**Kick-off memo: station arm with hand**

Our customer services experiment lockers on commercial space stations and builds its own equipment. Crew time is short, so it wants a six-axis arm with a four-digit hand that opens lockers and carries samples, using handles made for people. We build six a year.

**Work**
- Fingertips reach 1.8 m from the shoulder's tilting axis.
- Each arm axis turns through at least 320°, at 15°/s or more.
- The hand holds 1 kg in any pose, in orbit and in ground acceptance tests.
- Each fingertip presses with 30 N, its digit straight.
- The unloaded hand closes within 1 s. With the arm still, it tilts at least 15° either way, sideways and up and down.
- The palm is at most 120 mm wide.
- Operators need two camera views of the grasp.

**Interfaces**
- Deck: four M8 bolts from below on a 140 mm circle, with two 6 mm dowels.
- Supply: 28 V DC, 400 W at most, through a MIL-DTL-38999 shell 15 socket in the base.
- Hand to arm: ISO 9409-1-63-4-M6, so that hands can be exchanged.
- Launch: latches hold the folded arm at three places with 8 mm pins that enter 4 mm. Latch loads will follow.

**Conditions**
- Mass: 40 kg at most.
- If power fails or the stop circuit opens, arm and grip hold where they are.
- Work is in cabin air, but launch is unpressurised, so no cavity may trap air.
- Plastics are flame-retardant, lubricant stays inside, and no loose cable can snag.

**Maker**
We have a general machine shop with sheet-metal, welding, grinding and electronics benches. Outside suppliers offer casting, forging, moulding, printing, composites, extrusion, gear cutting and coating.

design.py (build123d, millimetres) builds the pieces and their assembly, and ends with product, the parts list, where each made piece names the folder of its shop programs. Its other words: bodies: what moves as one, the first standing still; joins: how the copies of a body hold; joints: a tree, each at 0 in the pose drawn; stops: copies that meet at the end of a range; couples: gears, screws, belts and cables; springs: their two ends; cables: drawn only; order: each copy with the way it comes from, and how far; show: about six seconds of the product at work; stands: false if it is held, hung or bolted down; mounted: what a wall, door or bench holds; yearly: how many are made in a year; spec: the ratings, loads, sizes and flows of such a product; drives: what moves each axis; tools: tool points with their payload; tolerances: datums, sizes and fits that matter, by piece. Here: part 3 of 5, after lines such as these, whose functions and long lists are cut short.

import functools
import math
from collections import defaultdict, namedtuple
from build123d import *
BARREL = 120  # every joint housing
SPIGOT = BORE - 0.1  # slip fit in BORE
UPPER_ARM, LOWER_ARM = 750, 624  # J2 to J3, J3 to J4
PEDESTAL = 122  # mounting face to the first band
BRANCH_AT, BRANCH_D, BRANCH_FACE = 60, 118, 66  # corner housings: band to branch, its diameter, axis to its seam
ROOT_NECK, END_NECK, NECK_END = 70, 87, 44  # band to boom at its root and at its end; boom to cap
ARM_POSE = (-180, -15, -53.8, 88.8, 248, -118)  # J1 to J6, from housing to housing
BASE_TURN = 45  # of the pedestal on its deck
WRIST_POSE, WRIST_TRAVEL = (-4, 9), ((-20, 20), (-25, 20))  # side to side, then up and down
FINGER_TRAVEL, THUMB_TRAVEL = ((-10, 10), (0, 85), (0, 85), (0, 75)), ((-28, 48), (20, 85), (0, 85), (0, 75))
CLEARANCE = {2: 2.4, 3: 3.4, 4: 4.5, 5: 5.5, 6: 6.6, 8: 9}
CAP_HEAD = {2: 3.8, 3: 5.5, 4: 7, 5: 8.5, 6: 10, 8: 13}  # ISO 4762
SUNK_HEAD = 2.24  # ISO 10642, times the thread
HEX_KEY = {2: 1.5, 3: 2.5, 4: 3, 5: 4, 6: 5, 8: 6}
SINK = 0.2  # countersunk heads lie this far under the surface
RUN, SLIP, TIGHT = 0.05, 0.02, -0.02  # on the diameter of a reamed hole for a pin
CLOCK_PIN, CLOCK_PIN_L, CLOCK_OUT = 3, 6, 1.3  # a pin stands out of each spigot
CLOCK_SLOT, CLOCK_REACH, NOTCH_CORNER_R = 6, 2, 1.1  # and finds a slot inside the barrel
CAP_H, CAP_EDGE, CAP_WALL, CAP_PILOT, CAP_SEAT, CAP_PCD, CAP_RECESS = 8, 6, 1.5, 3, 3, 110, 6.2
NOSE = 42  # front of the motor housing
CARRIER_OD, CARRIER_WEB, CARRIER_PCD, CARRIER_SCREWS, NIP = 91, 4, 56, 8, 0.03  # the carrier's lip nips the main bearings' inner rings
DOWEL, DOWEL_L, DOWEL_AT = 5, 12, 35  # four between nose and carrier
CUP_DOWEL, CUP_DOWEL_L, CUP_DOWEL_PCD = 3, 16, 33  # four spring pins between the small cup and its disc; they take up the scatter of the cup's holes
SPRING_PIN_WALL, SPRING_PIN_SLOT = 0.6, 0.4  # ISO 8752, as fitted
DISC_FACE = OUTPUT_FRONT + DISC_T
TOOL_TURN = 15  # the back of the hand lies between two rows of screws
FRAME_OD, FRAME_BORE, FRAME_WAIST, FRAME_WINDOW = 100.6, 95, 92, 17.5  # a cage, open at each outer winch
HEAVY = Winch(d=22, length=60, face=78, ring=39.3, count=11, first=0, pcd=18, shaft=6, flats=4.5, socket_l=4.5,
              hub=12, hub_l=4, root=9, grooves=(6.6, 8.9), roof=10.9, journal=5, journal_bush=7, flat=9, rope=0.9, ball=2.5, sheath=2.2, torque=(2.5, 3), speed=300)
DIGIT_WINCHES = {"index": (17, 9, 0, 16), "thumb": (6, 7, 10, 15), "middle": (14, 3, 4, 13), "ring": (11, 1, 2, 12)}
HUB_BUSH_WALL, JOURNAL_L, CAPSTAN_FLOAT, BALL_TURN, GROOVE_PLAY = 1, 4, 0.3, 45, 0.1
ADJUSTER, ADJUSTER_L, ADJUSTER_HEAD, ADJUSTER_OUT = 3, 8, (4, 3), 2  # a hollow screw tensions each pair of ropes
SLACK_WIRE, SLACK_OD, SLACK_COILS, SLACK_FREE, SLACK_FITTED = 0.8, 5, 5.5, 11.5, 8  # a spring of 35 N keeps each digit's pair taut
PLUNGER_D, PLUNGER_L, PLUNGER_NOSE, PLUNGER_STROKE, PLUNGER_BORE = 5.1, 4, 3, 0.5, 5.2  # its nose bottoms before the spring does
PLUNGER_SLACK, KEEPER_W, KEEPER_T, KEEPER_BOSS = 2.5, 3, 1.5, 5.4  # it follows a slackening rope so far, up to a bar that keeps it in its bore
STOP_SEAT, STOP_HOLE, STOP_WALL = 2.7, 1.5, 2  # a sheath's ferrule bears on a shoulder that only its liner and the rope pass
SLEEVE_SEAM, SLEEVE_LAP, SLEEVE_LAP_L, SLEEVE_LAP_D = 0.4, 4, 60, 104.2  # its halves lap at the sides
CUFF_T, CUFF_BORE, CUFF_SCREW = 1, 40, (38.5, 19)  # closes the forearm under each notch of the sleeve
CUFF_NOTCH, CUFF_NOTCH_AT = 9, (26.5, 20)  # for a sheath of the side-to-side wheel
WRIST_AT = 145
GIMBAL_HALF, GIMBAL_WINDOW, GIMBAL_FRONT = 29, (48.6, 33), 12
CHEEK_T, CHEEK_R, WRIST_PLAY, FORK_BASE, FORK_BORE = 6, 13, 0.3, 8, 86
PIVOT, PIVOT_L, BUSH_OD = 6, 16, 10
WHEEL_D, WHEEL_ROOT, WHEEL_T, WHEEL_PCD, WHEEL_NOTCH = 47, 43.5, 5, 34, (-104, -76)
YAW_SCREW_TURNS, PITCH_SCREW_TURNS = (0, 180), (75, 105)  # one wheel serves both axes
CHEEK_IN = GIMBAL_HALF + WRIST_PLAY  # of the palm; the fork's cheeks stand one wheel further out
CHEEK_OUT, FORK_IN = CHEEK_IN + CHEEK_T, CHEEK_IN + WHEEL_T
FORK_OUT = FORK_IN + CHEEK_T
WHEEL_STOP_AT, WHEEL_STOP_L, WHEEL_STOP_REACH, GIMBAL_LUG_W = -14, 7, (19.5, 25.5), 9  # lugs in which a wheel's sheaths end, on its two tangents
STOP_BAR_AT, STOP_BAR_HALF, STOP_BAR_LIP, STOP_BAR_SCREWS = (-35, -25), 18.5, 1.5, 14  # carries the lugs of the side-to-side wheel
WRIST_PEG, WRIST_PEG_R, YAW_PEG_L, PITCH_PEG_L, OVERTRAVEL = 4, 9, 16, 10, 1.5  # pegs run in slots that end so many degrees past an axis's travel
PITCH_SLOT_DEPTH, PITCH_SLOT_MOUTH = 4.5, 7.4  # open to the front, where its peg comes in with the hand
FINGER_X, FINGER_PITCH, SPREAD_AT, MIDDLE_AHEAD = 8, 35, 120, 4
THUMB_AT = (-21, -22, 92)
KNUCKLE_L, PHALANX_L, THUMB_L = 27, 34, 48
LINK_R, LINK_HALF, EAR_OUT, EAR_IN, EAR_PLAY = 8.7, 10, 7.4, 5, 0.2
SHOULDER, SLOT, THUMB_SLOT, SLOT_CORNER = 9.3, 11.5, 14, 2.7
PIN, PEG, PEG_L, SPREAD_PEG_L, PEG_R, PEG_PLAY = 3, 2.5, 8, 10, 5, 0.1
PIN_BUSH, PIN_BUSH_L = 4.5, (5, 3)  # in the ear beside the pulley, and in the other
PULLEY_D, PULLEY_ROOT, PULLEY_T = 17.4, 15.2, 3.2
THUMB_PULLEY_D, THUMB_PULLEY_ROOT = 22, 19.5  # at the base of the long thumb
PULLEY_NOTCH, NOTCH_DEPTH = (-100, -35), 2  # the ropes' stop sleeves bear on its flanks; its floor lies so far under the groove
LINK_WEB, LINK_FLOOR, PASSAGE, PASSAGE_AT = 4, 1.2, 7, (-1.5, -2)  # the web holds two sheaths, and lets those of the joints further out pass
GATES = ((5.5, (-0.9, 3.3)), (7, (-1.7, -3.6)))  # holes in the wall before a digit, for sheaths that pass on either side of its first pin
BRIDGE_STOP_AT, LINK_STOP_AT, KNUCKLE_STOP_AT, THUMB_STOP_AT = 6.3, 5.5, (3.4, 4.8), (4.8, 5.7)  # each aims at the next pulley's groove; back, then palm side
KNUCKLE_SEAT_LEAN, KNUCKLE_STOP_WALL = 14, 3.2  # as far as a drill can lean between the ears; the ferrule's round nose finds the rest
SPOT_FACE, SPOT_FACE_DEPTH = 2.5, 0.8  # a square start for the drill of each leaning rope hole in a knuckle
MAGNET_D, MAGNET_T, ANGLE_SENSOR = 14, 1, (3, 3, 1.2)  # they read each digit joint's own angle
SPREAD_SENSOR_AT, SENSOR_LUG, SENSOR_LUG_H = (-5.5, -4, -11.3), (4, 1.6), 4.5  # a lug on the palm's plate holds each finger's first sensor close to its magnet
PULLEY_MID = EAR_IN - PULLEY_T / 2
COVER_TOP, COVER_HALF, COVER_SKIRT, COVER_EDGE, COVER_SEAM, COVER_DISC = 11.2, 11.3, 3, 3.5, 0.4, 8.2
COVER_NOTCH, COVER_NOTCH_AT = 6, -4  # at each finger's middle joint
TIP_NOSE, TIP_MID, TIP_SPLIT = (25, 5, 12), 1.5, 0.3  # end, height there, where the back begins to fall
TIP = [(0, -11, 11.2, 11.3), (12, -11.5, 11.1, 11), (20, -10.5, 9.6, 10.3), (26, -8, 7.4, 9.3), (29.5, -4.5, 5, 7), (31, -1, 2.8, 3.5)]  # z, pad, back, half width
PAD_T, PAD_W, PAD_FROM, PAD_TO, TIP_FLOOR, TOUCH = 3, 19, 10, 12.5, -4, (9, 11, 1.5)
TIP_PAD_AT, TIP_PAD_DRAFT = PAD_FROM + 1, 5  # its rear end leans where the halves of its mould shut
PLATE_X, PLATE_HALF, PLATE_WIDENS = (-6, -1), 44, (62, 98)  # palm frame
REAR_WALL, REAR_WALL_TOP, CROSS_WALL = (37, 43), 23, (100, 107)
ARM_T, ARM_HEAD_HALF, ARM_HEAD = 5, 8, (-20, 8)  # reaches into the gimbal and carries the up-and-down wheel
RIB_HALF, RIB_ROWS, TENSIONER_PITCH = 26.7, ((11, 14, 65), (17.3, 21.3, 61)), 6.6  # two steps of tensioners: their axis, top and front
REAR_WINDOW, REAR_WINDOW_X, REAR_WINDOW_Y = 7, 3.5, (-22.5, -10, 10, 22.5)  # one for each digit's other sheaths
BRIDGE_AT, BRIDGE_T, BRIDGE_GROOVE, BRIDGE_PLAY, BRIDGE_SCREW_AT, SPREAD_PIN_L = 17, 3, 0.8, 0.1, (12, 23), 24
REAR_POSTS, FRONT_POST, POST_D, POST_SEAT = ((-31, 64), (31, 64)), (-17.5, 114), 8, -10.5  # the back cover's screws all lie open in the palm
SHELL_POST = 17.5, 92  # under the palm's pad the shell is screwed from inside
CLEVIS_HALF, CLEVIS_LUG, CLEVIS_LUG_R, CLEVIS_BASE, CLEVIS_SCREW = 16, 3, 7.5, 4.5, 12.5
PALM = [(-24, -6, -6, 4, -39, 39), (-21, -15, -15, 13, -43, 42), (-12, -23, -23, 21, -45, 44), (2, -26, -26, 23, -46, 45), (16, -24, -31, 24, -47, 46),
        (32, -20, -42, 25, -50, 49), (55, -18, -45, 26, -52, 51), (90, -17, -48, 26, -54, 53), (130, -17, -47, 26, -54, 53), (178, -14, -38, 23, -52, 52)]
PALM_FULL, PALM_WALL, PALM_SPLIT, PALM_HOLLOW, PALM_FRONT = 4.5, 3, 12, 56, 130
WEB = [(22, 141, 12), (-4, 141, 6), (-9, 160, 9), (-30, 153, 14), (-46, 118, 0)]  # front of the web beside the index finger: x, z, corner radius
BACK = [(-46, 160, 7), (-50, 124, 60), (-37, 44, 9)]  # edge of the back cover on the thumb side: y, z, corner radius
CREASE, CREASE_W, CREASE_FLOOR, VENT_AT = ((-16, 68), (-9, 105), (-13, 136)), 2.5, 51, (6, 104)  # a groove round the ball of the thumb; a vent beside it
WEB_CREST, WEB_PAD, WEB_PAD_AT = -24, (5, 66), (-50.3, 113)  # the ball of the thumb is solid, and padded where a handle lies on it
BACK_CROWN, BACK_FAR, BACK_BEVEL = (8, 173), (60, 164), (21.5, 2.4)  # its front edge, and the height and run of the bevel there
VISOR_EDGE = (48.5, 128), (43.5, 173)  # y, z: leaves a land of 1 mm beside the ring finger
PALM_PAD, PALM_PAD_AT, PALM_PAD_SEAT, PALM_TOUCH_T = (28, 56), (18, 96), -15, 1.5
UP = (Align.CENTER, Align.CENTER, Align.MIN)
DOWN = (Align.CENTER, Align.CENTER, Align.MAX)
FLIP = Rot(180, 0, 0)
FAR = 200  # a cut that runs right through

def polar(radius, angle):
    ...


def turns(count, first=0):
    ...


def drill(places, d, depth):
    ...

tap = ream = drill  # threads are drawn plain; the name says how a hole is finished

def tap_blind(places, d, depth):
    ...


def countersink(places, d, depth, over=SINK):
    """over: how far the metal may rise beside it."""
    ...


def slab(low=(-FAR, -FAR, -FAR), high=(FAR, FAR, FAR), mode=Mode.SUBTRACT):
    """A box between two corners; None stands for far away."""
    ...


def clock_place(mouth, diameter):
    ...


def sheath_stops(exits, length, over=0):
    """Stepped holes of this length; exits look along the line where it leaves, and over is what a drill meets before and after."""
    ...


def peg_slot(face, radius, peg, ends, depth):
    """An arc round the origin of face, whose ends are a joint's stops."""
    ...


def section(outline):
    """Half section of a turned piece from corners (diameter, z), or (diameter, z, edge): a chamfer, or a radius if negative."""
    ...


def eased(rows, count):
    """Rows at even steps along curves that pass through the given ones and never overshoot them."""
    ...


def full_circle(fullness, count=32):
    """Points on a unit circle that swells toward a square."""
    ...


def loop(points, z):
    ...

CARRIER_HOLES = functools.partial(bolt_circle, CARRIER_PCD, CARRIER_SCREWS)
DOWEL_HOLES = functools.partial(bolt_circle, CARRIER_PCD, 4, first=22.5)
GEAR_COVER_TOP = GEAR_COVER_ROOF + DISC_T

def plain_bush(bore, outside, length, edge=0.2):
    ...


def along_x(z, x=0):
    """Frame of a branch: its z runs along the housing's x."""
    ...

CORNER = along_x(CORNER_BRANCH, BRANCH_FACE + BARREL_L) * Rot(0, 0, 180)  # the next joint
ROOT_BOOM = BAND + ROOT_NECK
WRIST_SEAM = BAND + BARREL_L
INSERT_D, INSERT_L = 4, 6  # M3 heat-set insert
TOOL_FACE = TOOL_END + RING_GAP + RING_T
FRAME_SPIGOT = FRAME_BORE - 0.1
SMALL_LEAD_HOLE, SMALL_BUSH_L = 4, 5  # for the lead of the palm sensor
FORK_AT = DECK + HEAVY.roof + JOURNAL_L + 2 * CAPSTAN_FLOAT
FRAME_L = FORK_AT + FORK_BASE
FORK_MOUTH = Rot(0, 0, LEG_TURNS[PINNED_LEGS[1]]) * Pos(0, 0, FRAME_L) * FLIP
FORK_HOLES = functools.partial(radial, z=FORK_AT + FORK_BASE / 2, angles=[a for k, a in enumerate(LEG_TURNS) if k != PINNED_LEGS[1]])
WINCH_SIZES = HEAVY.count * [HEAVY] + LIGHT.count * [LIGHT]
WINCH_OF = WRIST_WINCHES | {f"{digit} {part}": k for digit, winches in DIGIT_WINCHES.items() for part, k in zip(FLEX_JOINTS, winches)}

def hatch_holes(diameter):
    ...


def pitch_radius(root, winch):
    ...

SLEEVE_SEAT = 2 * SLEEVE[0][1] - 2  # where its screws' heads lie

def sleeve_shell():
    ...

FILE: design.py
def make_sleeve_hatch():
    with BuildPart() as hatch:
        add(sleeve_shell())
        slab(low=(-SLEEVE_SEAM / 2, None, None))
        with BuildSketch():
            Circle((SLEEVE_LAP_D + SLEEVE_SEAM) / 2)
            Rectangle(2 * SLEEVE_LAP + SLEEVE_SEAM, FAR, mode=Mode.INTERSECT)
        extrude(amount=SLEEVE_LAP_L + SLEEVE_SEAM, mode=Mode.SUBTRACT)
        countersink(hatch_holes(SLEEVE_SEAT), 3, 6)
    return hatch.part


def out_x(x, y=0, z=0):
    return Pos(x, y, z) * Rot(0, math.copysign(90, x), 0)


def out_y(y, x=0, z=0):
    return Pos(x, y, z) * Rot(-math.copysign(90, y), 0, 0)


def stop_bar_holes(x):
    return [out_x(x, side * STOP_BAR_SCREWS / 2, WRIST_AT + sum(STOP_BAR_AT) / 2) for side in (-1, 1)]


def cuff_holes(z):
    return [Pos(side * CUFF_SCREW[0], CUFF_SCREW[1], z) for side in (-1, 1)]


FORK_D, CUFF_TURNS = FRAME_SPIGOT, [Rot(0, 0, a) for a in turns(2)]


def make_fork():
    """An open ring with two cheeks: it carries nothing of the winches, and lifts off without slackening a rope."""
    with BuildPart() as fork:
        with BuildSketch(Plane.XY.offset(FORK_AT)):
            Circle(FORK_D / 2)
        extrude(amount=FORK_BASE)
        with BuildSketch(Plane.XY.offset(FORK_AT)):
            Circle(FORK_BORE / 2)
            Rectangle(2 * FORK_IN, FORK_D, mode=Mode.INTERSECT)
            fillet(vertices(), 9)
        extrude(amount=FORK_BASE, mode=Mode.SUBTRACT)
        for x in (FORK_IN, -FORK_OUT):
            with BuildSketch(Plane.YZ.offset(x)), Locations((0, WRIST_AT)):
                Circle(CHEEK_R)
                Rectangle(2 * CHEEK_R, WRIST_AT - FRAME_L, align=(Align.CENTER, Align.MAX))
            extrude(amount=CHEEK_T)
        ream([out_x(FORK_OUT, z=WRIST_AT)], BUSH_OD + TIGHT, 2 * FORK_OUT)
        peg_slot(out_x(-FORK_OUT, z=WRIST_AT), WRIST_PEG_R, WRIST_PEG, [90 - end for end in WRIST_TRAVEL[0]], CHEEK_T)
        ream([clock_place(FORK_MOUTH, FORK_D)], CLOCK_PIN + TIGHT, FORK_D / 2 - FORK_IN)
        tap(FORK_HOLES(FORK_D), 3, FORK_D / 2 - FORK_IN)
        tap([turn * hole for turn in CUFF_TURNS for hole in cuff_holes(FRAME_L)], 2, FORK_BASE)
        countersink(stop_bar_holes(FORK_OUT), 4, CHEEK_T)
    return fork.part


def make_cuff():
    with BuildPart() as cuff:
        with BuildSketch():
            Circle(FRAME_OD / 2 - 1)
            Circle(CUFF_BORE / 2, mode=Mode.SUBTRACT)
            with Locations((0, CHEEK_R + 1)):
                Rectangle(FAR, FAR, align=(Align.CENTER, Align.MIN), mode=Mode.INTERSECT)
            with GridLocations(2 * CUFF_NOTCH_AT[0], 0, 2, 1):
                SlotCenterToCenter(2 * CUFF_NOTCH_AT[1], CUFF_NOTCH, rotation=90, mode=Mode.SUBTRACT)
            fillet([v for v in vertices() if v.Y < CHEEK_R + 2], 1)
        extrude(amount=CUFF_T)
        drill(cuff_holes(CUFF_T), CLEARANCE[2], CUFF_T)
    return cuff.part


# a wheel's or pulley's frame has z along its pin and -y toward the fingertips; the rope of side 1 comes up at +x
YAW_WHEEL, PITCH_WHEEL = Pos(GIMBAL_HALF, 0, 0) * Rot(0, 0, -90) * Rot(-90, 0, 0), Rot(0, 0, 180) * Rot(-90, 0, 0)
WHEEL_PITCH = pitch_radius(WHEEL_ROOT, HEAVY)
YAW_STOPS, PITCH_STOPS = ({side: wheel * Pos(side * WHEEL_PITCH, -WHEEL_STOP_AT, WHEEL_T / 2) * Rot(90, 0, 0) for side in (-1, 1)} for wheel in (YAW_WHEEL, PITCH_WHEEL))
WRIST_ADJUSTED = -1  # the side whose stop is a tensioning screw


def wheel_holes(angles, z):
    return [Pos(*polar(WHEEL_PCD / 2, a), z) for a in angles]


def wheel_stop_holes(stops):
    tap([stops[WRIST_ADJUSTED] * Pos(0, 0, -WHEEL_STOP_L) * FLIP], ADJUSTER, WHEEL_STOP_L)
    sheath_stops([stops[-WRIST_ADJUSTED]], WHEEL_STOP_L)


def make_stop_bar():
    """Its lips hold the fork's cheek between them; the origin is in the wrist."""
    (rear, saddle_at), (inner, outer), under = STOP_BAR_AT, WHEEL_STOP_REACH, WHEEL_STOP_AT - WHEEL_STOP_L
    half = [(STOP_BAR_HALF, rear), (STOP_BAR_HALF, under), (outer, under), (outer, WHEEL_STOP_AT), (inner, WHEEL_STOP_AT)]
    with BuildPart() as bar:
        with BuildSketch(Plane.YZ.offset(CHEEK_IN)):
            with BuildLine():
                rim_ = Polyline(*[(-y, z) for y, z in half[::-1]], *half)
                ThreePointArc(rim_ @ 1, (0, saddle_at), rim_ @ 0)
            make_face()
            round_corners([(side * STOP_BAR_HALF, under, 2.1) for side in (-1, 1)])
        extrude(amount=WHEEL_T + STOP_BAR_LIP)
        slab((FORK_IN, -CHEEK_R - SLIP, None), (None, CHEEK_R + SLIP, None))
        tap([Pos(0, 0, -WRIST_AT) * hole for hole in stop_bar_holes(FORK_IN)], 4, WHEEL_T)
        wheel_stop_holes(YAW_STOPS)
    return bar.part

def make_gimbal():
    """The up-and-down wheel turns in its window, on the other axis: so the ends of that wheel's sheaths hardly move as the hand goes from side to side."""
    wall, (inner, _), under = GIMBAL_WINDOW[0] / 2, WHEEL_STOP_REACH, WHEEL_STOP_AT - WHEEL_STOP_L
    with BuildPart() as gimbal:
        with BuildSketch(), Locations((-WHEEL_T / 2, 0)):
            RectangleRounded(2 * GIMBAL_HALF + WHEEL_T, 2 * GIMBAL_HALF, 1.5)
        extrude(amount=GIMBAL_FRONT, both=True)
        with BuildSketch(Plane.XY.offset(under)), Locations((0, -WHEEL_T / 2)):
            Rectangle(2 * GIMBAL_HALF, GIMBAL_LUG_W)
            Rectangle(2 * inner, GIMBAL_LUG_W, mode=Mode.SUBTRACT)
        extrude(amount=-GIMBAL_FRONT - under)
        with BuildSketch(Plane.XY.offset(WHEEL_STOP_AT)):
            RectangleRounded(*GIMBAL_WINDOW, 8)
        extrude(amount=GIMBAL_FRONT - WHEEL_STOP_AT, mode=Mode.SUBTRACT)
        peg_slot(out_y(GIMBAL_HALF), WRIST_PEG_R, WRIST_PEG, [end - 90 for end in WRIST_TRAVEL[1]], PITCH_SLOT_DEPTH)
        slab((-PITCH_SLOT_MOUTH / 2, GIMBAL_HALF - PITCH_SLOT_DEPTH, WRIST_PEG_R), (PITCH_SLOT_MOUTH / 2, None, None))
        ream([out_x(-GIMBAL_HALF - WHEEL_T)], PIVOT + TIGHT, 2 * GIMBAL_HALF + WHEEL_T)
        ream([out_y(-GIMBAL_HALF)], PIVOT + TIGHT, 2 * GIMBAL_HALF)
        ream([out_x(-GIMBAL_HALF - WHEEL_T, WRIST_PEG_R)], WRIST_PEG + TIGHT, GIMBAL_HALF + WHEEL_T - wall + 1)
        tap_blind([YAW_WHEEL * hole for hole in wheel_holes(YAW_SCREW_TURNS, 0)], 3, 6)
        wheel_stop_holes(PITCH_STOPS)
    return gimbal.part


def spool(bore, root, flange, width):
    cheek = (width - HEAVY.rope - GROOVE_PLAY) / 2
    return [(bore, 0), (flange, 0), (flange, cheek), (root, cheek), (root, width - cheek), (flange, width - cheek), (flange, width), (bore, width)]


def sleeve_notch(root, flanks):
    """Both ropes end in swaged sleeves, which bear squarely on its flanks."""
    with BuildSketch() as sector:
        Polygon((0, 0), *(polar(BARREL, a) for a in flanks), align=None)
        Circle(root / 2 - NOTCH_DEPTH, mode=Mode.SUBTRACT)
        fillet(vertices().sort_by_distance((0, 0, 0))[:2], NOTCH_CORNER_R)
    extrude(sector.sketch, BARREL, both=True, mode=Mode.SUBTRACT)


WRIST_WHEEL = spool(PIVOT + SLIP, WHEEL_ROOT, WHEEL_D, WHEEL_T)


def make_wrist_wheel():
    with BuildPart() as wheel:
        revolve(section(WRIST_WHEEL), Axis.Z)
        sleeve_notch(WHEEL_ROOT, WHEEL_NOTCH)
        countersink(wheel_holes(YAW_SCREW_TURNS + PITCH_SCREW_TURNS, WHEEL_T), 3, WHEEL_T)
    return wheel.part


def make_bush():
    return plain_bush(PIVOT + 0.03, BUSH_OD, CHEEK_T, 0.3)


# ================================================================ palm
FINGERS = {"index": (-FINGER_PITCH, SPREAD_AT), "middle": (0, SPREAD_AT + MIDDLE_AHEAD), "ring": (FINGER_PITCH, SPREAD_AT)}
BRIDGE_FOOT = PLATE_X[1] - BRIDGE_GROOVE
BRIDGE_SCREWS = [(side * y, sum(CROSS_WALL) / 2) for side in (-1, 1) for y in BRIDGE_SCREW_AT]
CLEVIS_SCREWS = [(THUMB_AT[1] + side * CLEVIS_SCREW, THUMB_AT[2]) for side in (-1, 1)]
DIGIT_ROOTS = {name: Pos(FINGER_X, y, z) for name, (y, z) in FINGERS.items()} | {"thumb": Pos(THUMB_AT) * Rot(0, 0, 180) * Rot(0, 90, 0)}
ACROSS = Rot(0, 0, -90)  # a digit's first pin stands square to its others
PULLEY_SIDES = 1, 1, -1, 1  # from joint to joint the pulleys change sides, so that the sheaths which pass one run straight to the next
POSTS = (*REAR_POSTS, FRONT_POST)
REAR_WINDOWS = {name: (REAR_WINDOW_X, y) for name, y in zip(DIGIT_WINCHES, REAR_WINDOW_Y)}
LANE_OF = {"base": (0, 0), "middle": (0, 1), "tip": (1, 0), "spread": (1, 1)}  # row and column among a digit's four
TENSIONERS = {f"{name} {part}": Pos(RIB_ROWS[row][0], (2 * k + column - 3.5) * TENSIONER_PITCH, RIB_ROWS[row][2])
              for k, name in enumerate(DIGIT_WINCHES) for part, (row, column) in LANE_OF.items()}
PLUNGER_AT = REAR_WALL[0] + PLUNGER_SLACK
SLACK_SEAT, KEEPER_X = PLUNGER_AT + PLUNGER_L + SLACK_FITTED, (RIB_ROWS[0][0] + RIB_ROWS[1][0]) / 2
PALM_LEAD_AT = PALM_PAD_AT[0], 79  # the palm sensor's lead


def on_back(x, spots):
    return [Pos(x, y, z) * Rot(0, 90, 0) for y, z in spots]


def on_palm(x, spots):
    return [Pos(x, y, z) * Rot(0, -90, 0) for y, z in spots]


def at_level(place, z):
    return Pos(place.position.X, place.position.Y, z)


def keeper_holes(z):
    """One amid each digit's four tensioners."""
    return [Pos(KEEPER_X, k * TENSIONER_PITCH, z) * FLIP for k in (-3, -1, 1, 3)]


def gate(name):
    """Both faces of the wall before a digit, along that digit."""
    if name == "thumb":
        return [THUMB_AT[0] - x for x in (PLATE_X[1], PLATE_X[0] - CLEVIS_BASE)]
    return [z - FINGERS[name][1] for z in CROSS_WALL]


def gate_holes(name, face, depth):
    for d, spot in GATES:
        drill([DIGIT_ROOTS[name] * Pos(*spot, face) * FLIP], d, depth)


def joint_pitch(name, j):
    return pitch_radius(THUMB_PULLEY_ROOT if (name, j) == ("thumb", 1) else PULLEY_ROOT, WINCH_SIZES[DIGIT_WINCHES[name][j]])


def aimed_stops(name, j):
    """Where the two ropes leave their sheaths for joint j, in the frame of its pin; each looks along a tangent to the groove."""
    pitch, thumb, back = joint_pitch(name, j), name == "thumb", SLOT if j else -gate(name)[1]
    asides = [2 * [pitch if thumb else BRIDGE_STOP_AT], THUMB_STOP_AT if thumb else KNUCKLE_STOP_AT, 2 * [LINK_STOP_AT], 2 * [LINK_STOP_AT]][j]
    return {side: Pos(side * aside, PULLEY_SIDES[j] * PULLEY_MID, -back) * Rot(0, side * math.degrees(math.asin(pitch / math.hypot(aside, back)) - math.atan2(aside, back)), 0)
            for side, aside in zip((1, -1), asides)}


def spread_stops(name):
    return [DIGIT_ROOTS[name] * ACROSS * stop for stop in aimed_stops(name, 0).values()]


def plate_outline(play, front):
    half = [(CHEEK_OUT + play, REAR_WALL[0]), (CHEEK_OUT + play, PLATE_WIDENS[0]), (PLATE_HALF + play, PLATE_WIDENS[1]), (PLATE_HALF + play, front)]
    with BuildSketch() as outline:
        Polygon(*half, *[(-y, z) for y, z in half[::-1]], align=None)
    return outline.sketch


def round_corners(corners):
    for u, v, radius in corners:
        if radius:
            fillet(vertices().sort_by_distance((u, v, 0))[0], radius)


def back_outline(play):
    corners = [(y - play, z + play * math.copysign(1, z - PALM_FRONT), radius + play) for y, z, radius in BACK]
    with BuildSketch() as outline:
        with BuildLine():
            edge = Polyline(*(c[:2] for c in corners), (BACK_FAR[0], corners[-1][1]), BACK_FAR)
            ThreePointArc(BACK_FAR, BACK_CROWN, edge @ 0)
        make_face()
        round_corners(corners)
    return outline.sketch


def make_palm_frame():
    low, top = PLATE_X
    with BuildPart() as frame:
        with BuildSketch(Plane.YZ.offset(low)):
            add(plate_outline(0, PALM_FRONT))
            fillet([v for v in vertices() if v.Y > REAR_WALL[1]], 5)
        extrude(amount=top - low)
        slab((BRIDGE_FOOT, None, CROSS_WALL[0] - BRIDGE_PLAY), (None, None, CROSS_WALL[1] + BRIDGE_PLAY))  # seats the bridge, which the fingers' first pins locate
        with BuildSketch(Plane.YZ.offset(top)), Locations(*FINGERS.values()), Locations(SPREAD_SENSOR_AT[1:]):  # the lugs for the sensors
            Rectangle(*SENSOR_LUG, align=(Align.CENTER, Align.MAX))
        extrude(amount=SENSOR_LUG_H)
        with BuildSketch(Plane.XZ):  # the fork round the gimbal
            Circle(CHEEK_R)
            Polygon(polar(CHEEK_R, -10), (REAR_WALL_TOP, REAR_WALL[0] - 3), (REAR_WALL_TOP, REAR_WALL[1]), (low, REAR_WALL[1]), (low, 20), polar(CHEEK_R, 150), align=None)
            fillet(vertices().sort_by_distance((low, 20, 0))[0], 9)
        extrude(amount=CHEEK_OUT, both=True)
        for _, high, front in RIB_ROWS:
            with BuildSketch(Plane.YZ.offset(top)):
                half = [(CHEEK_OUT, REAR_WALL[1]), (RIB_HALF, REAR_WALL[1] + CHEEK_OUT - RIB_HALF), (RIB_HALF, front)]
                Polygon(*half, *[(-y, z) for y, z in half[::-1]], align=None)
                round_corners([(side * RIB_HALF, half[1][1], 6.5) for side in (-1, 1)])
            extrude(amount=high - top)
        with BuildSketch(Plane.YZ), Locations((0, REAR_WALL[0])):
            RectangleRounded(2 * CHEEK_IN, FAR, 4.5, align=(Align.CENTER, Align.MAX))
        extrude(amount=BARREL, both=True, mode=Mode.SUBTRACT)
        with BuildSketch(Plane.YZ):  # the arm for the wheel
            half = [(ARM_T / 2, ARM_HEAD[1]), (ARM_T / 2, REAR_WALL[0]), (2 * ARM_T, REAR_WALL[0]), (2 * ARM_T, REAR_WALL[1])]
            Polygon(*[(ARM_T / 2 + y, z) for y, z in half], *[(ARM_T / 2 - y, z) for y, z in half[::-1]], align=None)
            round_corners([(y, REAR_WALL[0], 4.5) for y in (0, ARM_T)])
        extrude(amount=low, both=True)
        slab((-ARM_HEAD_HALF, 0, ARM_HEAD[0]), (ARM_HEAD_HALF, ARM_T, ARM_HEAD[1]), Mode.ADD)
        for side in (-1, 1):
            ream([out_y(side * CHEEK_OUT)], BUSH_OD + TIGHT, CHEEK_T)
        ream([out_y(ARM_T)], PIVOT + TIGHT, ARM_T)
        ream([out_y(CHEEK_OUT, z=WRIST_PEG_R)], WRIST_PEG + TIGHT, CHEEK_T)
        tap([PITCH_WHEEL * hole for hole in wheel_holes(PITCH_SCREW_TURNS, 0)], 3, ARM_T)
        front = RIB_ROWS[0][2]
        drill([Pos(x, y, front) for x, y in REAR_WINDOWS.values()], REAR_WINDOW, front - REAR_WALL[0] + 4.5)
        tap_blind(TENSIONERS.values(), ADJUSTER, ADJUSTER_L - 1)  # each parts a sheath in two: a spring bears on the first half, a screw on the second
        drill([at_level(hole, REAR_WALL[0]) * FLIP for hole in TENSIONERS.values()], PLUNGER_BORE, SLACK_SEAT - REAR_WALL[0])
        drill([at_level(hole, SLACK_SEAT) * FLIP for hole in TENSIONERS.values()], STOP_HOLE, ADJUSTER_L - 1)
        tap_blind(keeper_holes(REAR_WALL[0]), 2, 5.5)
        ream(on_back(top, FINGERS.values()), PIN + TIGHT, top - low)
        countersink(on_palm(low, BRIDGE_SCREWS), 3, BRIDGE_FOOT - low)
        drill(on_back(top, POSTS), CLEARANCE[3], top - low)
        countersink(on_back(top, [*CLEVIS_SCREWS, SHELL_POST]), 3, top - low)
        gate_holes("thumb", gate("thumb")[0], top - low)
        drill([stop * Pos(0, 0, low - top - CLEVIS_BASE) * FLIP for stop in spread_stops("thumb")], STOP_SEAT, top - low)
        drill(on_back(top, [PALM_LEAD_AT]), SMALL_LEAD_HOLE, top - low)
    return frame.part


def make_keeper():
    with BuildPart() as keeper:
        with BuildSketch():
            Rectangle(KEEPER_W, 6 * TENSIONER_PITCH)
            with GridLocations(0, 2 * TENSIONER_PITCH, 1, 4):
                Circle(KEEPER_BOSS / 2)
                Circle(CLEARANCE[2] / 2, mode=Mode.SUBTRACT)
        extrude(amount=KEEPER_T)
    return keeper.part


def make_bridge():
    """Holds the far ends of the fingers' first pins; its wall takes the sheaths that spread them."""
    wall = CROSS_WALL[1] - CROSS_WALL[0]
    with BuildPart() as bridge:
        with BuildSketch(Plane.YZ.offset(BRIDGE_AT)):
            with Locations((0, CROSS_WALL[0] - 1.5)):
                RectangleRounded(2 * FINGER_PITCH + 12, SPREAD_AT + 6 - CROSS_WALL[0] + 1.5, 5.9, align=(Align.CENTER, Align.MIN))
            with Locations(FINGERS["middle"]):
                Circle(6)
            fillet([v for v in vertices() if 1 < abs(v.X) < 7], 4.5)
        extrude(amount=BRIDGE_T)
        slab((BRIDGE_FOOT, -PLATE_HALF, CROSS_WALL[0]), (BRIDGE_AT, PLATE_HALF, CROSS_WALL[1]), Mode.ADD)
        for name in FINGERS:
            gate_holes(name, gate(name)[0], wall)
            sheath_stops(spread_stops(name), wall, 1)
        ream(on_back(BRIDGE_AT + BRIDGE_T, FINGERS.values()), PIN + TIGHT, BRIDGE_T)
        for pivot in on_back(BRIDGE_AT + BRIDGE_T, FINGERS.values()):
            peg_slot(pivot, PEG_R, PEG, FINGER_TRAVEL[0], BRIDGE_T)
        drill(on_back(BRIDGE_AT + BRIDGE_T, [FRONT_POST]), POST_D + 1, BRIDGE_T)
        tap_blind(on_palm(BRIDGE_FOOT, BRIDGE_SCREWS), 3, 7)
    return bridge.part


CLEVIS_IN = LINK_R + 0.3
CLEVIS_OUT = CLEVIS_IN + CLEVIS_LUG


def make_thumb_clevis():
    x, y, z = THUMB_AT
    with BuildPart() as clevis:
        with Locations((PLATE_X[0], y, z)):
            Box(CLEVIS_BASE, 2 * CLEVIS_HALF, 2 * CLEVIS_OUT, align=(Align.MAX, Align.CENTER, Align.CENTER))
        for level in (z - CLEVIS_OUT, z + CLEVIS_IN):
            with BuildSketch(Plane.XY.offset(level)), Locations((x, y)):
                Circle(CLEVIS_LUG_R)
                Rectangle(PLATE_X[0] - x, 2 * CLEVIS_LUG_R, align=(Align.MIN, Align.CENTER))
            extrude(amount=CLEVIS_LUG)
        peg_slot(Pos(x, y, z - CLEVIS_IN), PEG_R, PEG, THUMB_TRAVEL[0], CLEVIS_LUG)
        ream([Pos(x, y, z + CLEVIS_OUT)], PIN + TIGHT, 2 * CLEVIS_OUT)
        tap(on_back(PLATE_X[0], CLEVIS_SCREWS), 3, CLEVIS_BASE)
        gate_holes("thumb", gate("thumb")[1] - CLEVIS_BASE, CLEVIS_BASE)
        sheath_stops(spread_stops("thumb"), CLEVIS_BASE)
    return clevis.part


def palm_loft(rows, count):
    """The hand's body: a full oval whose palm side swells toward the thumb."""
    faces = []
    for z, flat, ball, back, thumb_side, far_side in eased(rows, count):
        middle, points = (flat + back) / 2, []
        for u, v in full_circle(PALM_FULL, 40):
            swell = min(max(0.15 - 1.3 * v, 0), 1)
            low = flat + (ball - flat) * swell * swell * (3 - 2 * swell) * min(-1.6 * u, 1)
            points.append((middle + u * (back - middle if u > 0 else middle - low), (thumb_side + far_side + v * (far_side - thumb_side)) / 2))
        faces.append(loop(points, z))
    return Solid.make_loft([face.outer_wire() for face in faces])


@functools.cache
def palm_body():
    return palm_loft(PALM, 24)


@functools.cache
def palm_room():
    wall = PALM_WALL
    return palm_loft([(z, PALM_PAD_SEAT + 3, ball + wall + 1, back - wall, near + wall, far - wall) for z, _, ball, back, near, far in PALM[5:]], 10)


WEB_INSIDE = -FINGER_PITCH - COVER_HALF - 1.5  # the web between thumb and index lies beside the finger


def make_palm_shell():
    fork, (x, y, z) = CHEEK_OUT + 0.4, THUMB_AT
    with BuildPart() as hollow:
        add(palm_room())
        slab(high=(None, None, PALM_HOLLOW))
        slab(low=(None, None, PALM_FRONT - PALM_WALL))
        slab(high=(PLATE_X[0], y - CLEVIS_HALF, None))
        with Locations(*on_palm(PLATE_X[0], [*REAR_POSTS, SHELL_POST])):
            Cylinder(POST_D / 2 + 1.5, BARREL, align=UP, mode=Mode.SUBTRACT)
    with BuildPart() as shell:
        add(palm_body())
        drill(on_back(POST_SEAT, REAR_POSTS), CAP_RECESS, BARREL)
        slab((None, None, z - CLEVIS_OUT - 3), (WEB_CREST, y, None))
        with BuildSketch(Plane.XY.offset(z - CLEVIS_OUT - 3)), Locations((x, y)):  # where the thumb swings
            side, (first, last) = CLEVIS_HALF + 0.5, (180 + a for a in THUMB_TRAVEL[0])
            near, far = Vector(-2, side), Vector(2, -side)
            Polygon((PLATE_X[1] - x, side), near, near + Vector(polar(BARREL, first)), far + Vector(polar(BARREL, last)), far, (PLATE_X[1] - x, -side), align=None)
        extrude(amount=BARREL, mode=Mode.SUBTRACT)
        add(hollow.part, mode=Mode.SUBTRACT)
        with BuildSketch(Plane.YZ.offset(PALM_SPLIT)):
            add(back_outline(0.3))
        extrude(amount=BARREL, mode=Mode.SUBTRACT)
        with BuildSketch(Plane.YZ.offset(PLATE_X[0])):
            add(plate_outline(0.4, FAR))
        extrude(amount=BARREL, mode=Mode.SUBTRACT)
        with BuildSketch(Plane.XZ):  # room for the gimbal, and for the sleeve's tongue as the wrist bends
            Polygon((BARREL, -BARREL), (BARREL, REAR_WALL[0] + 1), (PLATE_X[0], REAR_WALL[0] + 1), (PLATE_X[0] - 60, REAR_WALL[0] + 25), (PLATE_X[0] - 60, -BARREL), align=None)
        extrude(amount=fork, both=True, mode=Mode.SUBTRACT)
        slab(low=(None, WEB_INSIDE, PALM_FRONT))
        with BuildSketch(Plane.XZ):
            Polygon((BARREL, WEB[0][1] - 20), *(c[:2] for c in WEB), (-BARREL, WEB[-1][1]), (-BARREL, FAR), (BARREL, FAR), align=None)
            round_corners(WEB)
        extrude(amount=BARREL, both=True, mode=Mode.SUBTRACT)
        slab((PLATE_X[0], WEB_INSIDE - 3.2, PALM_FRONT - PALM_WALL - 1), (None, 1 - WEB_INSIDE, None))  # the fingers spread
        with BuildSketch(Plane.YZ.offset(PALM_PAD_SEAT)), Locations(PALM_PAD_AT):
            RectangleRounded(PALM_PAD[0] + 1, PALM_PAD[1] + 1, 6.5)
        extrude(amount=-BARREL, mode=Mode.SUBTRACT)
        with BuildSketch(Plane.XZ.offset(CREASE_FLOOR)):
            SlotArc(Edge.make_three_point_arc(*CREASE), CREASE_W)
        extrude(amount=BARREL, mode=Mode.SUBTRACT)
        drill([out_y(-BARREL / 2, *VENT_AT)], 3, 12)
        drill([out_y(BARREL / 2)], PIVOT + 0.6, BARREL)
        drill(on_back(PLATE_X[0], REAR_POSTS), CLEARANCE[3], PLATE_X[0] - POST_SEAT)
        drill(on_back(PLATE_X[0], [SHELL_POST]), INSERT_D, INSERT_L + 1)
        drill(on_back(PLATE_X[0], [PALM_LEAD_AT]), 3, BARREL)
    return shell.part


def make_back_cover():
    with BuildPart() as hollow:
        add(palm_room())
        with Locations(*on_back(PLATE_X[1], POSTS)):
            Cylinder(POST_D / 2, BARREL, align=UP, mode=Mode.SUBTRACT)
    with BuildPart() as cover:
        add(palm_body())
        add(hollow.part, mode=Mode.SUBTRACT)
        with BuildSketch(Plane.YZ.offset(PALM_SPLIT + 0.2)):
            add(back_outline(0))
        extrude(amount=BARREL, mode=Mode.INTERSECT)
        front, (high, run) = Edge.make_three_point_arc(BACK_FAR, BACK_CROWN, BACK[0][:2]), BACK_BEVEL
        with Locations(*on_back(0, [tuple(front.arc_center)[:2]])):
            Cone(front.radius + run * high, front.radius - run * high, 2 * high, align=UP, mode=Mode.INTERSECT)
        with BuildSketch(Plane.XZ):  # over the knuckles
            visor = FINGER_X + COVER_TOP + 1
            Polygon((PALM_SPLIT, PALM_FRONT - 6), (visor, PALM_FRONT - 2), (visor, FAR), (PALM_SPLIT, FAR), align=None)
        extrude(amount=BARREL, both=True, mode=Mode.SUBTRACT)
        with BuildSketch(Plane.YZ):
            Polygon(*VISOR_EDGE[::-1], *((FAR, z) for _, z in VISOR_EDGE), align=None)
        extrude(amount=BARREL, mode=Mode.SUBTRACT)
        slab((None, -FINGER_PITCH - 6.4, CROSS_WALL[0] - 2), (BRIDGE_AT + BRIDGE_T + 0.3, FINGER_PITCH + 6.4, PALM_FRONT + 1))
        slab((None, -PLATE_HALF - 0.4, CROSS_WALL[0] - 0.4), (BRIDGE_AT + 0.3, PLATE_HALF + 0.4, CROSS_WALL[1] + 0.4))
        with Locations(*on_back(PLATE_X[1], POSTS)):
            Cylinder(POST_D / 2 - 0.05, BRIDGE_AT + BRIDGE_T + 1 - PLATE_X[1], align=UP)
        drill(on_palm(PLATE_X[1], POSTS), INSERT_D, INSERT_L + 2)
    return cover.part


def palm_sheet(size, corner, thickness):
    with BuildPart() as sheet:
        with BuildSketch():
            RectangleRounded(*size, corner)
        extrude(amount=thickness)
    return sheet.part


def make_palm_sensor():
    return palm_sheet(PALM_PAD, 6, PALM_TOUCH_T)


def make_palm_pad():
    return palm_sheet(PALM_PAD, 6, PAD_T)


def make_web_pad():
    return palm_sheet(WEB_PAD, 2, PAD_T)


# ================================================================ digits; origin in a link's first pivot, z along it, x out of its back
def fork_slot(plane, half, start, way):
    """A slot right through a link, from start toward its front (way 1) or its rear (way -1)."""
    with BuildSketch(plane) as slot, Locations((0, start + way * BARREL / 2)):
        RectangleRounded(2 * half, BARREL, SLOT_CORNER)
    extrude(slot.sketch, BARREL, both=True, mode=Mode.SUBTRACT)


def rear_ears(pulley_side, slot=SLOT):
    for side in (-1, 1):
        with Locations((0, side * EAR_OUT, SHOULDER)):
            Box(BARREL, BARREL, BARREL, align=(Align.CENTER, Align.MIN if side > 0 else Align.MAX, Align.MAX), mode=Mode.SUBTRACT)
    fork_slot(Plane.YZ, EAR_IN, slot, -1)
    ream([out_y(LINK_HALF)], PIN_BUSH + TIGHT, 2 * LINK_HALF)
    ream([out_y(pulley_side * EAR_OUT, z=-PEG_R)], PEG + TIGHT, EAR_OUT)


def front_ears(length, pulley_side):
    fork_slot(Plane.YZ, EAR_OUT + EAR_PLAY, length - SLOT, 1)
    ream([out_y(LINK_HALF, z=length)], PIN + TIGHT, 2 * LINK_HALF)
    peg_slot(out_y(pulley_side * LINK_HALF, z=length), PEG_R, PEG, [pulley_side * (90 - bend) for bend in FINGER_TRAVEL[1]], LINK_HALF - EAR_OUT)  # the next link's stops
    drill([Pos(PASSAGE_AT[0], pulley_side * PASSAGE_AT[1], length - SLOT + 1)], PASSAGE, 1 + LINK_WEB + SLOT_CORNER)


def make_phalanx(name, j):
    """The link that joint j turns. Behind its web it is hollow down to the floor under its pad, so that the sheaths take the bend in a wide arc."""
    length = THUMB_L if name == "thumb" else PHALANX_L
    with BuildPart() as link:
        with BuildSketch(Plane.XZ), Locations((0, length / 2)):
            SlotCenterToCenter(length, 2 * LINK_R, rotation=90)
        extrude(amount=LINK_HALF, both=True)
        rear_ears(PULLEY_SIDES[j], THUMB_SLOT if name == "thumb" else SLOT)
        with BuildSketch(Plane.YZ.offset(LINK_FLOOR - LINK_R)), Locations((0, length - SLOT - LINK_WEB)):
            RectangleRounded(2 * EAR_IN, BARREL, SLOT_CORNER, align=(Align.CENTER, Align.MAX))
        extrude(amount=BARREL, mode=Mode.SUBTRACT)
        front_ears(length, PULLEY_SIDES[j + 1])
        sheath_stops([Pos(0, 0, length) * stop for stop in aimed_stops(name, j + 1).values()], LINK_WEB + SLOT_CORNER, 1)
    return link.part


def make_finger_link():
    return make_phalanx("index", 1)


def make_middle_link():
    return make_phalanx("index", 2)


def make_thumb_link():
    return make_phalanx("thumb", 1)


def make_thumb_middle_link():
    return make_phalanx("thumb", 2)


def knuckle_link(name):
    with BuildPart() as link:
        with BuildSketch(Plane.XZ), Locations((0, KNUCKLE_L)):
            Circle(LINK_R)
            Rectangle(2 * LINK_R, BARREL, align=(Align.CENTER, Align.MAX))
        extrude(amount=LINK_HALF, both=True)
        with BuildSketch(Plane.YZ):
            Circle(LINK_HALF)
            Rectangle(2 * LINK_HALF, BARREL, align=(Align.CENTER, Align.MIN))
        extrude(amount=LINK_R, both=True, mode=Mode.INTERSECT)
        fork_slot(Plane.XZ, EAR_IN, SLOT, -1)
        front_ears(KNUCKLE_L, PULLEY_SIDES[1])
        ream([out_x(LINK_R)], PIN_BUSH + TIGHT, 2 * LINK_R)
        ream([out_x(LINK_R, z=-PEG_R)], PEG + TIGHT, LINK_R)
        for side, stop in aimed_stops(name, 1).items():
            exit_ = Pos(0, 0, KNUCKLE_L) * stop
            floor = Pos((exit_ * Pos(0, 0, -KNUCKLE_STOP_WALL)).position) * Rot(0, side * KNUCKLE_SEAT_LEAN, 0)
            drill([floor * Pos(0, 0, -LINK_WEB) * FLIP], STOP_SEAT, LINK_WEB)
            drill([exit_ * Pos(0, 0, 1)], SPOT_FACE, 1 + SPOT_FACE_DEPTH)
            drill([exit_ * Pos(0, 0, 1)], STOP_HOLE, KNUCKLE_STOP_WALL + 1.5)
    return link.part


def make_knuckle():
    return knuckle_link("index")


def make_thumb_knuckle():
    return knuckle_link("thumb")


def tip_profile(play=0):
    end, high, knee = TIP_NOSE
    with BuildSketch(Plane.XZ) as profile:
        Circle(LINK_R)
        Polygon((LINK_R, 0), (LINK_R, knee), (high, end + play), (TIP_FLOOR, end + play), (TIP_FLOOR, 0), align=None)
        fillet(vertices().sort_by_distance((TIP_FLOOR, LINK_R, 0))[0], SLOT_CORNER)
    return profile.sketch


def make_tip_link():
    with BuildPart() as link:
        extrude(tip_profile(), EAR_OUT, both=True)
        rear_ears(PULLEY_SIDES[3])
    return link.part


FINGER_PULLEY, THUMB_PULLEY = (spool(PIN_BUSH + 0.1, root, flange, PULLEY_T) for root, flange in ((PULLEY_ROOT, PULLEY_D), (THUMB_PULLEY_ROOT, THUMB_PULLEY_D)))


def pulley(outline, root):
    with BuildPart() as wheel:
        revolve(section(outline), Axis.Z)
        ream([Pos(0, PEG_R, PULLEY_T)], PEG + TIGHT, PULLEY_T)
        sleeve_notch(root, PULLEY_NOTCH)
    return wheel.part


def make_finger_pulley():
    return pulley(FINGER_PULLEY, PULLEY_ROOT)


def make_thumb_pulley():
    return pulley(THUMB_PULLEY, THUMB_PULLEY_ROOT)


def make_pin_bush(length):
    return plain_bush(PIN + 0.04, PIN_BUSH, length)


def make_angle_magnet():
    """Centred on the end of a pin's bush."""
    return plain_bush(PIN_BUSH + 0.1, MAGNET_D, MAGNET_T, 0.1)


def make_angle_sensor():
    with BuildPart() as sensor:
        Box(*ANGLE_SENSOR, align=UP)
    return sensor.part


PLUNGER_TIP = PLUNGER_L + SLACK_FITTED - PLUNGER_STROKE
PLUNGER = [(STOP_SEAT, 0), (PLUNGER_D, 0, 0.2), (PLUNGER_D, PLUNGER_L, 0.2), (PLUNGER_NOSE, PLUNGER_L), (PLUNGER_NOSE, PLUNGER_TIP, 0.2), (STOP_HOLE, PLUNGER_TIP),
           (STOP_HOLE, PLUNGER_L - STOP_WALL), (STOP_SEAT, PLUNGER_L - STOP_WALL)]


def make_plunger():
    with BuildPart() as plunger:
        revolve(section(PLUNGER), Axis.Z)
    return plunger.part


def make_slack_spring():
    radius, rise = (SLACK_OD - SLACK_WIRE) / 2, SLACK_FITTED / (SLACK_COILS + 1)
    with BuildPart() as spring:
        with BuildLine():
            coil = Helix(rise, SLACK_FITTED, radius)
        with BuildSketch(Plane(coil @ 0, z_dir=coil % 0)):
            Circle(SLACK_WIRE / 2)
        sweep(path=coil, is_frenet=True)
        slab((None, None, 0), (None, None, SLACK_FITTED), Mode.INTERSECT)  # its ends are ground
    return spring.part


def over_rear_ears():
    """A cover stands clear of the link and the cover that come before it."""
    slab(high=(LINK_R + 0.4, None, COVER_DISC + 1.2))


def make_cover(length, start, discs):
    with BuildPart() as cover:
        with BuildSketch(Plane.XY.offset(start)):
            RectangleRounded(2 * COVER_TOP, 2 * COVER_HALF, COVER_EDGE)
        extrude(amount=length - COVER_SEAM - start)
        slab(high=(COVER_SKIRT, None, None))
        if discs:
            with Locations(out_y(COVER_HALF, z=length)):
                Cylinder(COVER_DISC, 2 * COVER_HALF, align=DOWN)
        slab((None, -LINK_HALF - 0.1, None), (LINK_R, LINK_HALF + 0.1, None))
        slab((None, -LINK_HALF - 0.1, length - SLOT), (LINK_R + 0.4, LINK_HALF + 0.1, None))
        over_rear_ears()
    return cover.part


def make_knuckle_cover():
    return make_cover(KNUCKLE_L, LINK_HALF + 1, True)


def make_first_cover():
    with BuildPart() as cover:
        add(make_cover(PHALANX_L, COVER_SEAM, True))
        drill([out_x(COVER_TOP, COVER_NOTCH_AT, PHALANX_L - 1)], COVER_NOTCH, COVER_TOP - LINK_R)
    return cover.part


def make_second_cover():
    return make_cover(PHALANX_L, COVER_SEAM, False)


def make_thumb_cover():
    return make_cover(THUMB_L, COVER_SEAM, False)


def make_thumb_base_cover():
    with BuildPart() as cover:
        add(make_thumb_cover())
        slab((None, EAR_IN - PULLEY_T - 0.4, None), (None, EAR_IN + 0.4, COVER_DISC))  # clears the large pulley
    return cover.part


@functools.cache
def fingertip():
    loops = [loop([(TIP_MID + u * (back - TIP_MID if u > 0 else TIP_MID - pad), v * half) for u, v in full_circle(3.6, 24)], z) for z, pad, back, half in eased(TIP, 12)]
    return Solid.make_loft([face.outer_wire() for face in loops])


def make_tip_cover():
    with BuildPart() as cover:
        add(fingertip())
        slab(high=(TIP_SPLIT + 0.2, None, None))
        slab(high=(None, None, COVER_SEAM))
        extrude(tip_profile(0.2), EAR_OUT + 0.1, both=True, mode=Mode.SUBTRACT)
        over_rear_ears()
    return cover.part


TOUCH_AT = TIP_NOSE[0] - 1 - TOUCH[1] / 2


def tip_pad_blank():
    """The palm side of the fingertip, before it is hollowed."""
    with BuildPart() as blank:
        add(fingertip())
        slab(low=(TIP_SPLIT, None, None))
        with Locations(Pos(TIP_SPLIT, 0, TIP_PAD_AT) * Rot(0, TIP_PAD_DRAFT, 0)):
            Box(FAR, FAR, FAR, align=DOWN, mode=Mode.SUBTRACT)
    return blank.part


def tip_pad_hollow():
    """Room in the pad for the link, and under that for the touch sensor and its lead."""
    wide, long, thick = TOUCH
    with BuildPart() as hollow:
        slab((TIP_FLOOR, -EAR_OUT, TIP_PAD_AT), (TIP_SPLIT, EAR_OUT, TIP_NOSE[0]), Mode.ADD)
        slab((TIP_FLOOR - thick, -wide / 2 - 0.1, TIP_PAD_AT), (TIP_SPLIT, wide / 2 + 0.1, TOUCH_AT + long / 2 + 0.1), Mode.ADD)
    return hollow.part


def make_tip_pad():
    with BuildPart() as pad:
        add(tip_pad_blank())
        add(tip_pad_hollow(), mode=Mode.SUBTRACT)
    return pad.part


def make_tip_sensor():
    wide, long, thick = TOUCH
    with BuildPart() as sensor:
        with Locations((TIP_FLOOR, 0, TOUCH_AT)):
            Box(thick, wide, long, align=(Align.MAX, Align.CENTER, Align.CENTER))
    return sensor.part

def make_pad(length):
    with BuildPart() as pad:
        with BuildSketch(), Locations((PAD_FROM, 0)):
            RectangleRounded(length - PAD_FROM - PAD_TO, PAD_W, 2, align=(Align.MIN, Align.CENTER))
        extrude(amount=PAD_T)
    return pad.part


def make_finger_pad():
    return make_pad(PHALANX_L)


def make_thumb_pad():
    return make_pad(THUMB_L)


# ================================================================ standard parts
def hex_socket(z, d, depth):
    with BuildSketch(Plane.XY.offset(z)) as key:
        RegularPolygon(d / 2, 6, major_radius=False)
    extrude(key.sketch, -depth, mode=Mode.SUBTRACT)


def make_cap_screw(d, length):
    with BuildPart() as screw:
        revolve(section([(0, -length), (d, -length, 0.12 * d), (d, 0), (CAP_HEAD[d], 0), (CAP_HEAD[d], d, 0.1 * d), (0, d)]), Axis.Z)
        hex_socket(d, HEX_KEY[d], 0.55 * d)
    return screw.part


def make_sunk_screw(d, length):
    with BuildPart() as screw:
        revolve(section([(0, -length), (d, -length, 0.1 * d), (d, (1 - SUNK_HEAD) * d / 2), (SUNK_HEAD * d, 0), (0, 0)]), Axis.Z)
        hex_socket(0, 0.65 * d, 0.44 * d)
    return screw.part


def make_set_screw(d, length):
    with BuildPart() as screw:
        revolve(section([(0, -length), (d, -length, 0.12 * d), (d, 0), (0, 0)]), Axis.Z)
        hex_socket(0, d / 2, 0.4 * length)
    return screw.part


def make_adjuster():
    across, high = ADJUSTER_HEAD
    with BuildPart() as screw:
        with BuildSketch():
            RegularPolygon(across / 2, 6, major_radius=False)
        extrude(amount=high)
        Cylinder(ADJUSTER / 2, ADJUSTER_L, align=DOWN)
        drill([Pos(0, 0, high)], STOP_HOLE, high + ADJUSTER_L)
        drill([Pos(0, 0, high)], STOP_SEAT, high - 1)  # takes the sheath's ferrule
    return screw.part


def make_dowel(d, length):
    with BuildPart() as dowel:
        Cylinder(d / 2, length, align=UP)
        chamfer(dowel.edges().filter_by(GeomType.CIRCLE), 0.1 * d)
    return dowel.part


def make_spring_pin():
    with BuildPart() as pin:
        add(make_dowel(CUP_DOWEL, CUP_DOWEL_L))
        Cylinder(CUP_DOWEL / 2 - SPRING_PIN_WALL, CUP_DOWEL_L, align=UP, mode=Mode.SUBTRACT)
        slab((0, -SPRING_PIN_SLOT / 2, None), (None, SPRING_PIN_SLOT / 2, None))
    return pin.part


def make_pivot_pin():
    """Its thread draws it out of the gimbal again."""
    with BuildPart() as dowel:
        add(make_dowel(PIVOT, PIVOT_L))
        drill([Pos(0, 0, PIVOT_L)], 4, 6)
    return dowel.part


def make_insert():
    with BuildPart() as insert:
        Cylinder(INSERT_D / 2, INSERT_L, align=DOWN)
        drill([Location()], 3, INSERT_L)
    return insert.part


POST_STUD = 6


def make_standoff(length):
    with BuildPart() as standoff:
        with BuildSketch():
            RegularPolygon(5.5 / 2, 6, major_radius=False)
        extrude(amount=length)
        Cylinder(1.5, POST_STUD, align=DOWN)
        drill([Pos(0, 0, length)], 3, min(POST_STUD, length - 1))
    return standoff.part


# ================================================================ where every copy stands
places, bodies = defaultdict(list), defaultdict(list)
joins, joints, end_stops, springs, couples, drives, cables = [], [], [], [], [], [], []
X, Y, Z = Vector(1, 0, 0), Vector(0, 1, 0), Vector(0, 0, 1)


def point(frame, *spot):
    return [round(v, 3) for v in (frame * Pos(*spot)).position]


def heading(frame, way):
    return [round(v, 5) for v in ((frame * Pos(way)).position - frame.position).normalized()]


def put(piece, body, *where):
    """Adds copies of a piece to a body and gives their names."""
    first = len(places[piece])
    places[piece] += where
    names = [f"{piece}-{first + k + 1}" for k in range(len(where))]
    bodies[body] += names
    return names


def step(names, frame=None, way=Z, travel=40):
    return {"put": names} if frame is None else {"put": names, "from": heading(frame, way), "travel": travel}


def path(names, frame, *moves):
    """A step by several straight moves, from the place outward."""
    return {"put": names, "path": [[round(v * length, 3) for v in heading(frame, way)] for way, length in moves]}


def group(name, steps, frame, way, travel):
    return [{"group": name, "steps": steps}, step(["@" + name], frame, way, travel)]


def fasten(piece, body, frame, holes, travel):
    """Screws or pins in their holes, and one step for all that go in the same way."""
    by_way = defaultdict(list)
    for hole in holes:
        by_way[tuple(heading(frame * hole, Z))] += put(piece, body, frame * hole)
    return [{"put": names, "from": list(way), "travel": travel} for way, names in by_way.items()]


def cap_screws(d, length, body, frame, holes):
    return fasten(f"Cap screw M{d}x{length}", body, frame, holes, length + 2)


def sunk_screws(d, length, body, frame, holes):
    return fasten(f"Countersunk screw M{d}x{length}", body, frame, [hole * Pos(0, 0, -SINK) for hole in holes], length + 2)


def pin(d, length, body, frame, into, travel=None, kind="Pin"):
    """A dowel whose end lies on frame, pressed into the copies named."""
    steps = fasten(f"{kind} {d}x{length}", body, frame, [Pos(0, 0, -length)], travel or length + 2)
    join(steps[0]["put"], into, "press")
    return steps


def clock_pin(body, mouth, into, spigot=SPIGOT):
    return pin(CLOCK_PIN, CLOCK_PIN_L, body, clock_place(mouth, spigot + 2 * CLOCK_OUT), into)


def join(first, second, how):
    joins.extend([a, b, how] for a in first for b in second)


def hinge(name, on, moves, frame, axis, pose=None, travel=None):
    joints.append({"name": name, "type": "hinge", "on": on, "moves": moves, "at": point(frame, 0, 0, 0), "axis": heading(frame, axis)})
    if travel:
        joints[-1]["range"] = [round(end - pose, 1) for end in travel]


def via(body, frame, spot, way=Z):
    """A point of a cable; without a way, the cable takes its own there."""
    return [body, point(frame, *spot), None if way is None else heading(frame, way)]


def cable(d, colour, through, material="plastic"):
    for before, here, after in zip(through, through[1:], through[2:]):
        here[2] = here[2] or heading(Location(), Vector(after[1]) - Vector(before[1]))
    cables.append({"d": d, "finish": f"{colour} {material}", "through": through})


def tendon(winch, start, sheaths, end):
    # stranded tungsten rope (0.9: 1600 N; 0.6: 700 N) in PEEK-lined coils of flat stainless wire; without its swaged ends, ferrules and slack
    cable(winch.rope, "bright", [*start, *(spot for sheath in sheaths for spot in sheath), *end], "steel")
    for sheath in sheaths:
        cable(winch.sheath, "stainless", sheath, "steel")


# ---------------------------------------------------------------- the chain: each joint's fixed and turning frame
LINKS = ["base", "shoulder", "upper arm", "lower arm", "wrist 1", "wrist 2", "tool"]
NEXT_JOINT = [CORNER, Pos(UPPER_ARM, 0, ROOT_BOOM) * Rot(0, 180, 0) * Pos(0, 0, END_NECK), Pos(LOWER_ARM, 0, ROOT_BOOM) * Rot(0, 0, 180) * Pos(0, 0, END_NECK), CORNER,
              along_x(WRIST_SEAM + BRANCH_FACE, BRANCH_AT), Pos(0, 0, TOOL_FACE) * Rot(0, 0, TOOL_TURN)]
FIXED, TURNING = [Pos(0, 0, PEDESTAL) * Rot(0, 0, BASE_TURN)], []
for pose, onward in zip(ARM_POSE, NEXT_JOINT):
    TURNING.append(FIXED[-1] * Rot(0, 0, pose))
    FIXED.append(TURNING[-1] * onward)
HAND = FIXED.pop()
GIMBAL = HAND * Pos(0, 0, WRIST_AT) * Rot(WRIST_POSE[0], 0, 0)
PALM_AT = GIMBAL * Rot(0, WRIST_POSE[1], 0)

BIG_JOINTS = (1, 2)  # J2 and J3 carry the arm: they have the larger motor, gear and brake
GEAR_TORQUE, SHOULDER_TORQUE, ARM_SPEED = (87, 229), (178, 420), 18  # N m rated and peak: the gears' own, but for 3.5 N m through size 32 at 75%; degrees a second
SHEATH_FRICTION, CAPSTAN_EFFICIENCY = 0.08, 0.94  # of a dry-lubricated rope in its liner; of a capstan in its bushes
SHEATH_BENDS = {"hand": (120, 150), "index": (310, 270, 460, 520), "middle": (270, 220, 390, 460), "ring": (300, 320, 370, 500), "thumb": (410, 380, 520, 640)}  # degrees along the rope that grips
TUBE_ENDS = [GEAR_COVER_TOP if k in BIG_JOINTS else DISC_FACE for k in range(6)]
SPACER_SHARES = 1 / 3, 2 / 3  # of the way from joint to joint


def on_nose(piece, k):
    """Screws and dowels a piece to the front of a motor housing."""
    fixed, on = FIXED[k], LINKS[k]
    steps = [step(put(piece, on, fixed), fixed, Z, 62), *cap_screws(4, 12, on, fixed, CARRIER_HOLES(NOSE + CARRIER_WEB))]
    return steps + [s for hole in DOWEL_HOLES(DOWEL_AT + DOWEL_L) for s in pin(DOWEL, DOWEL_L, on, fixed * hole, [f"Motor housing-{k + 1}"], 20)]
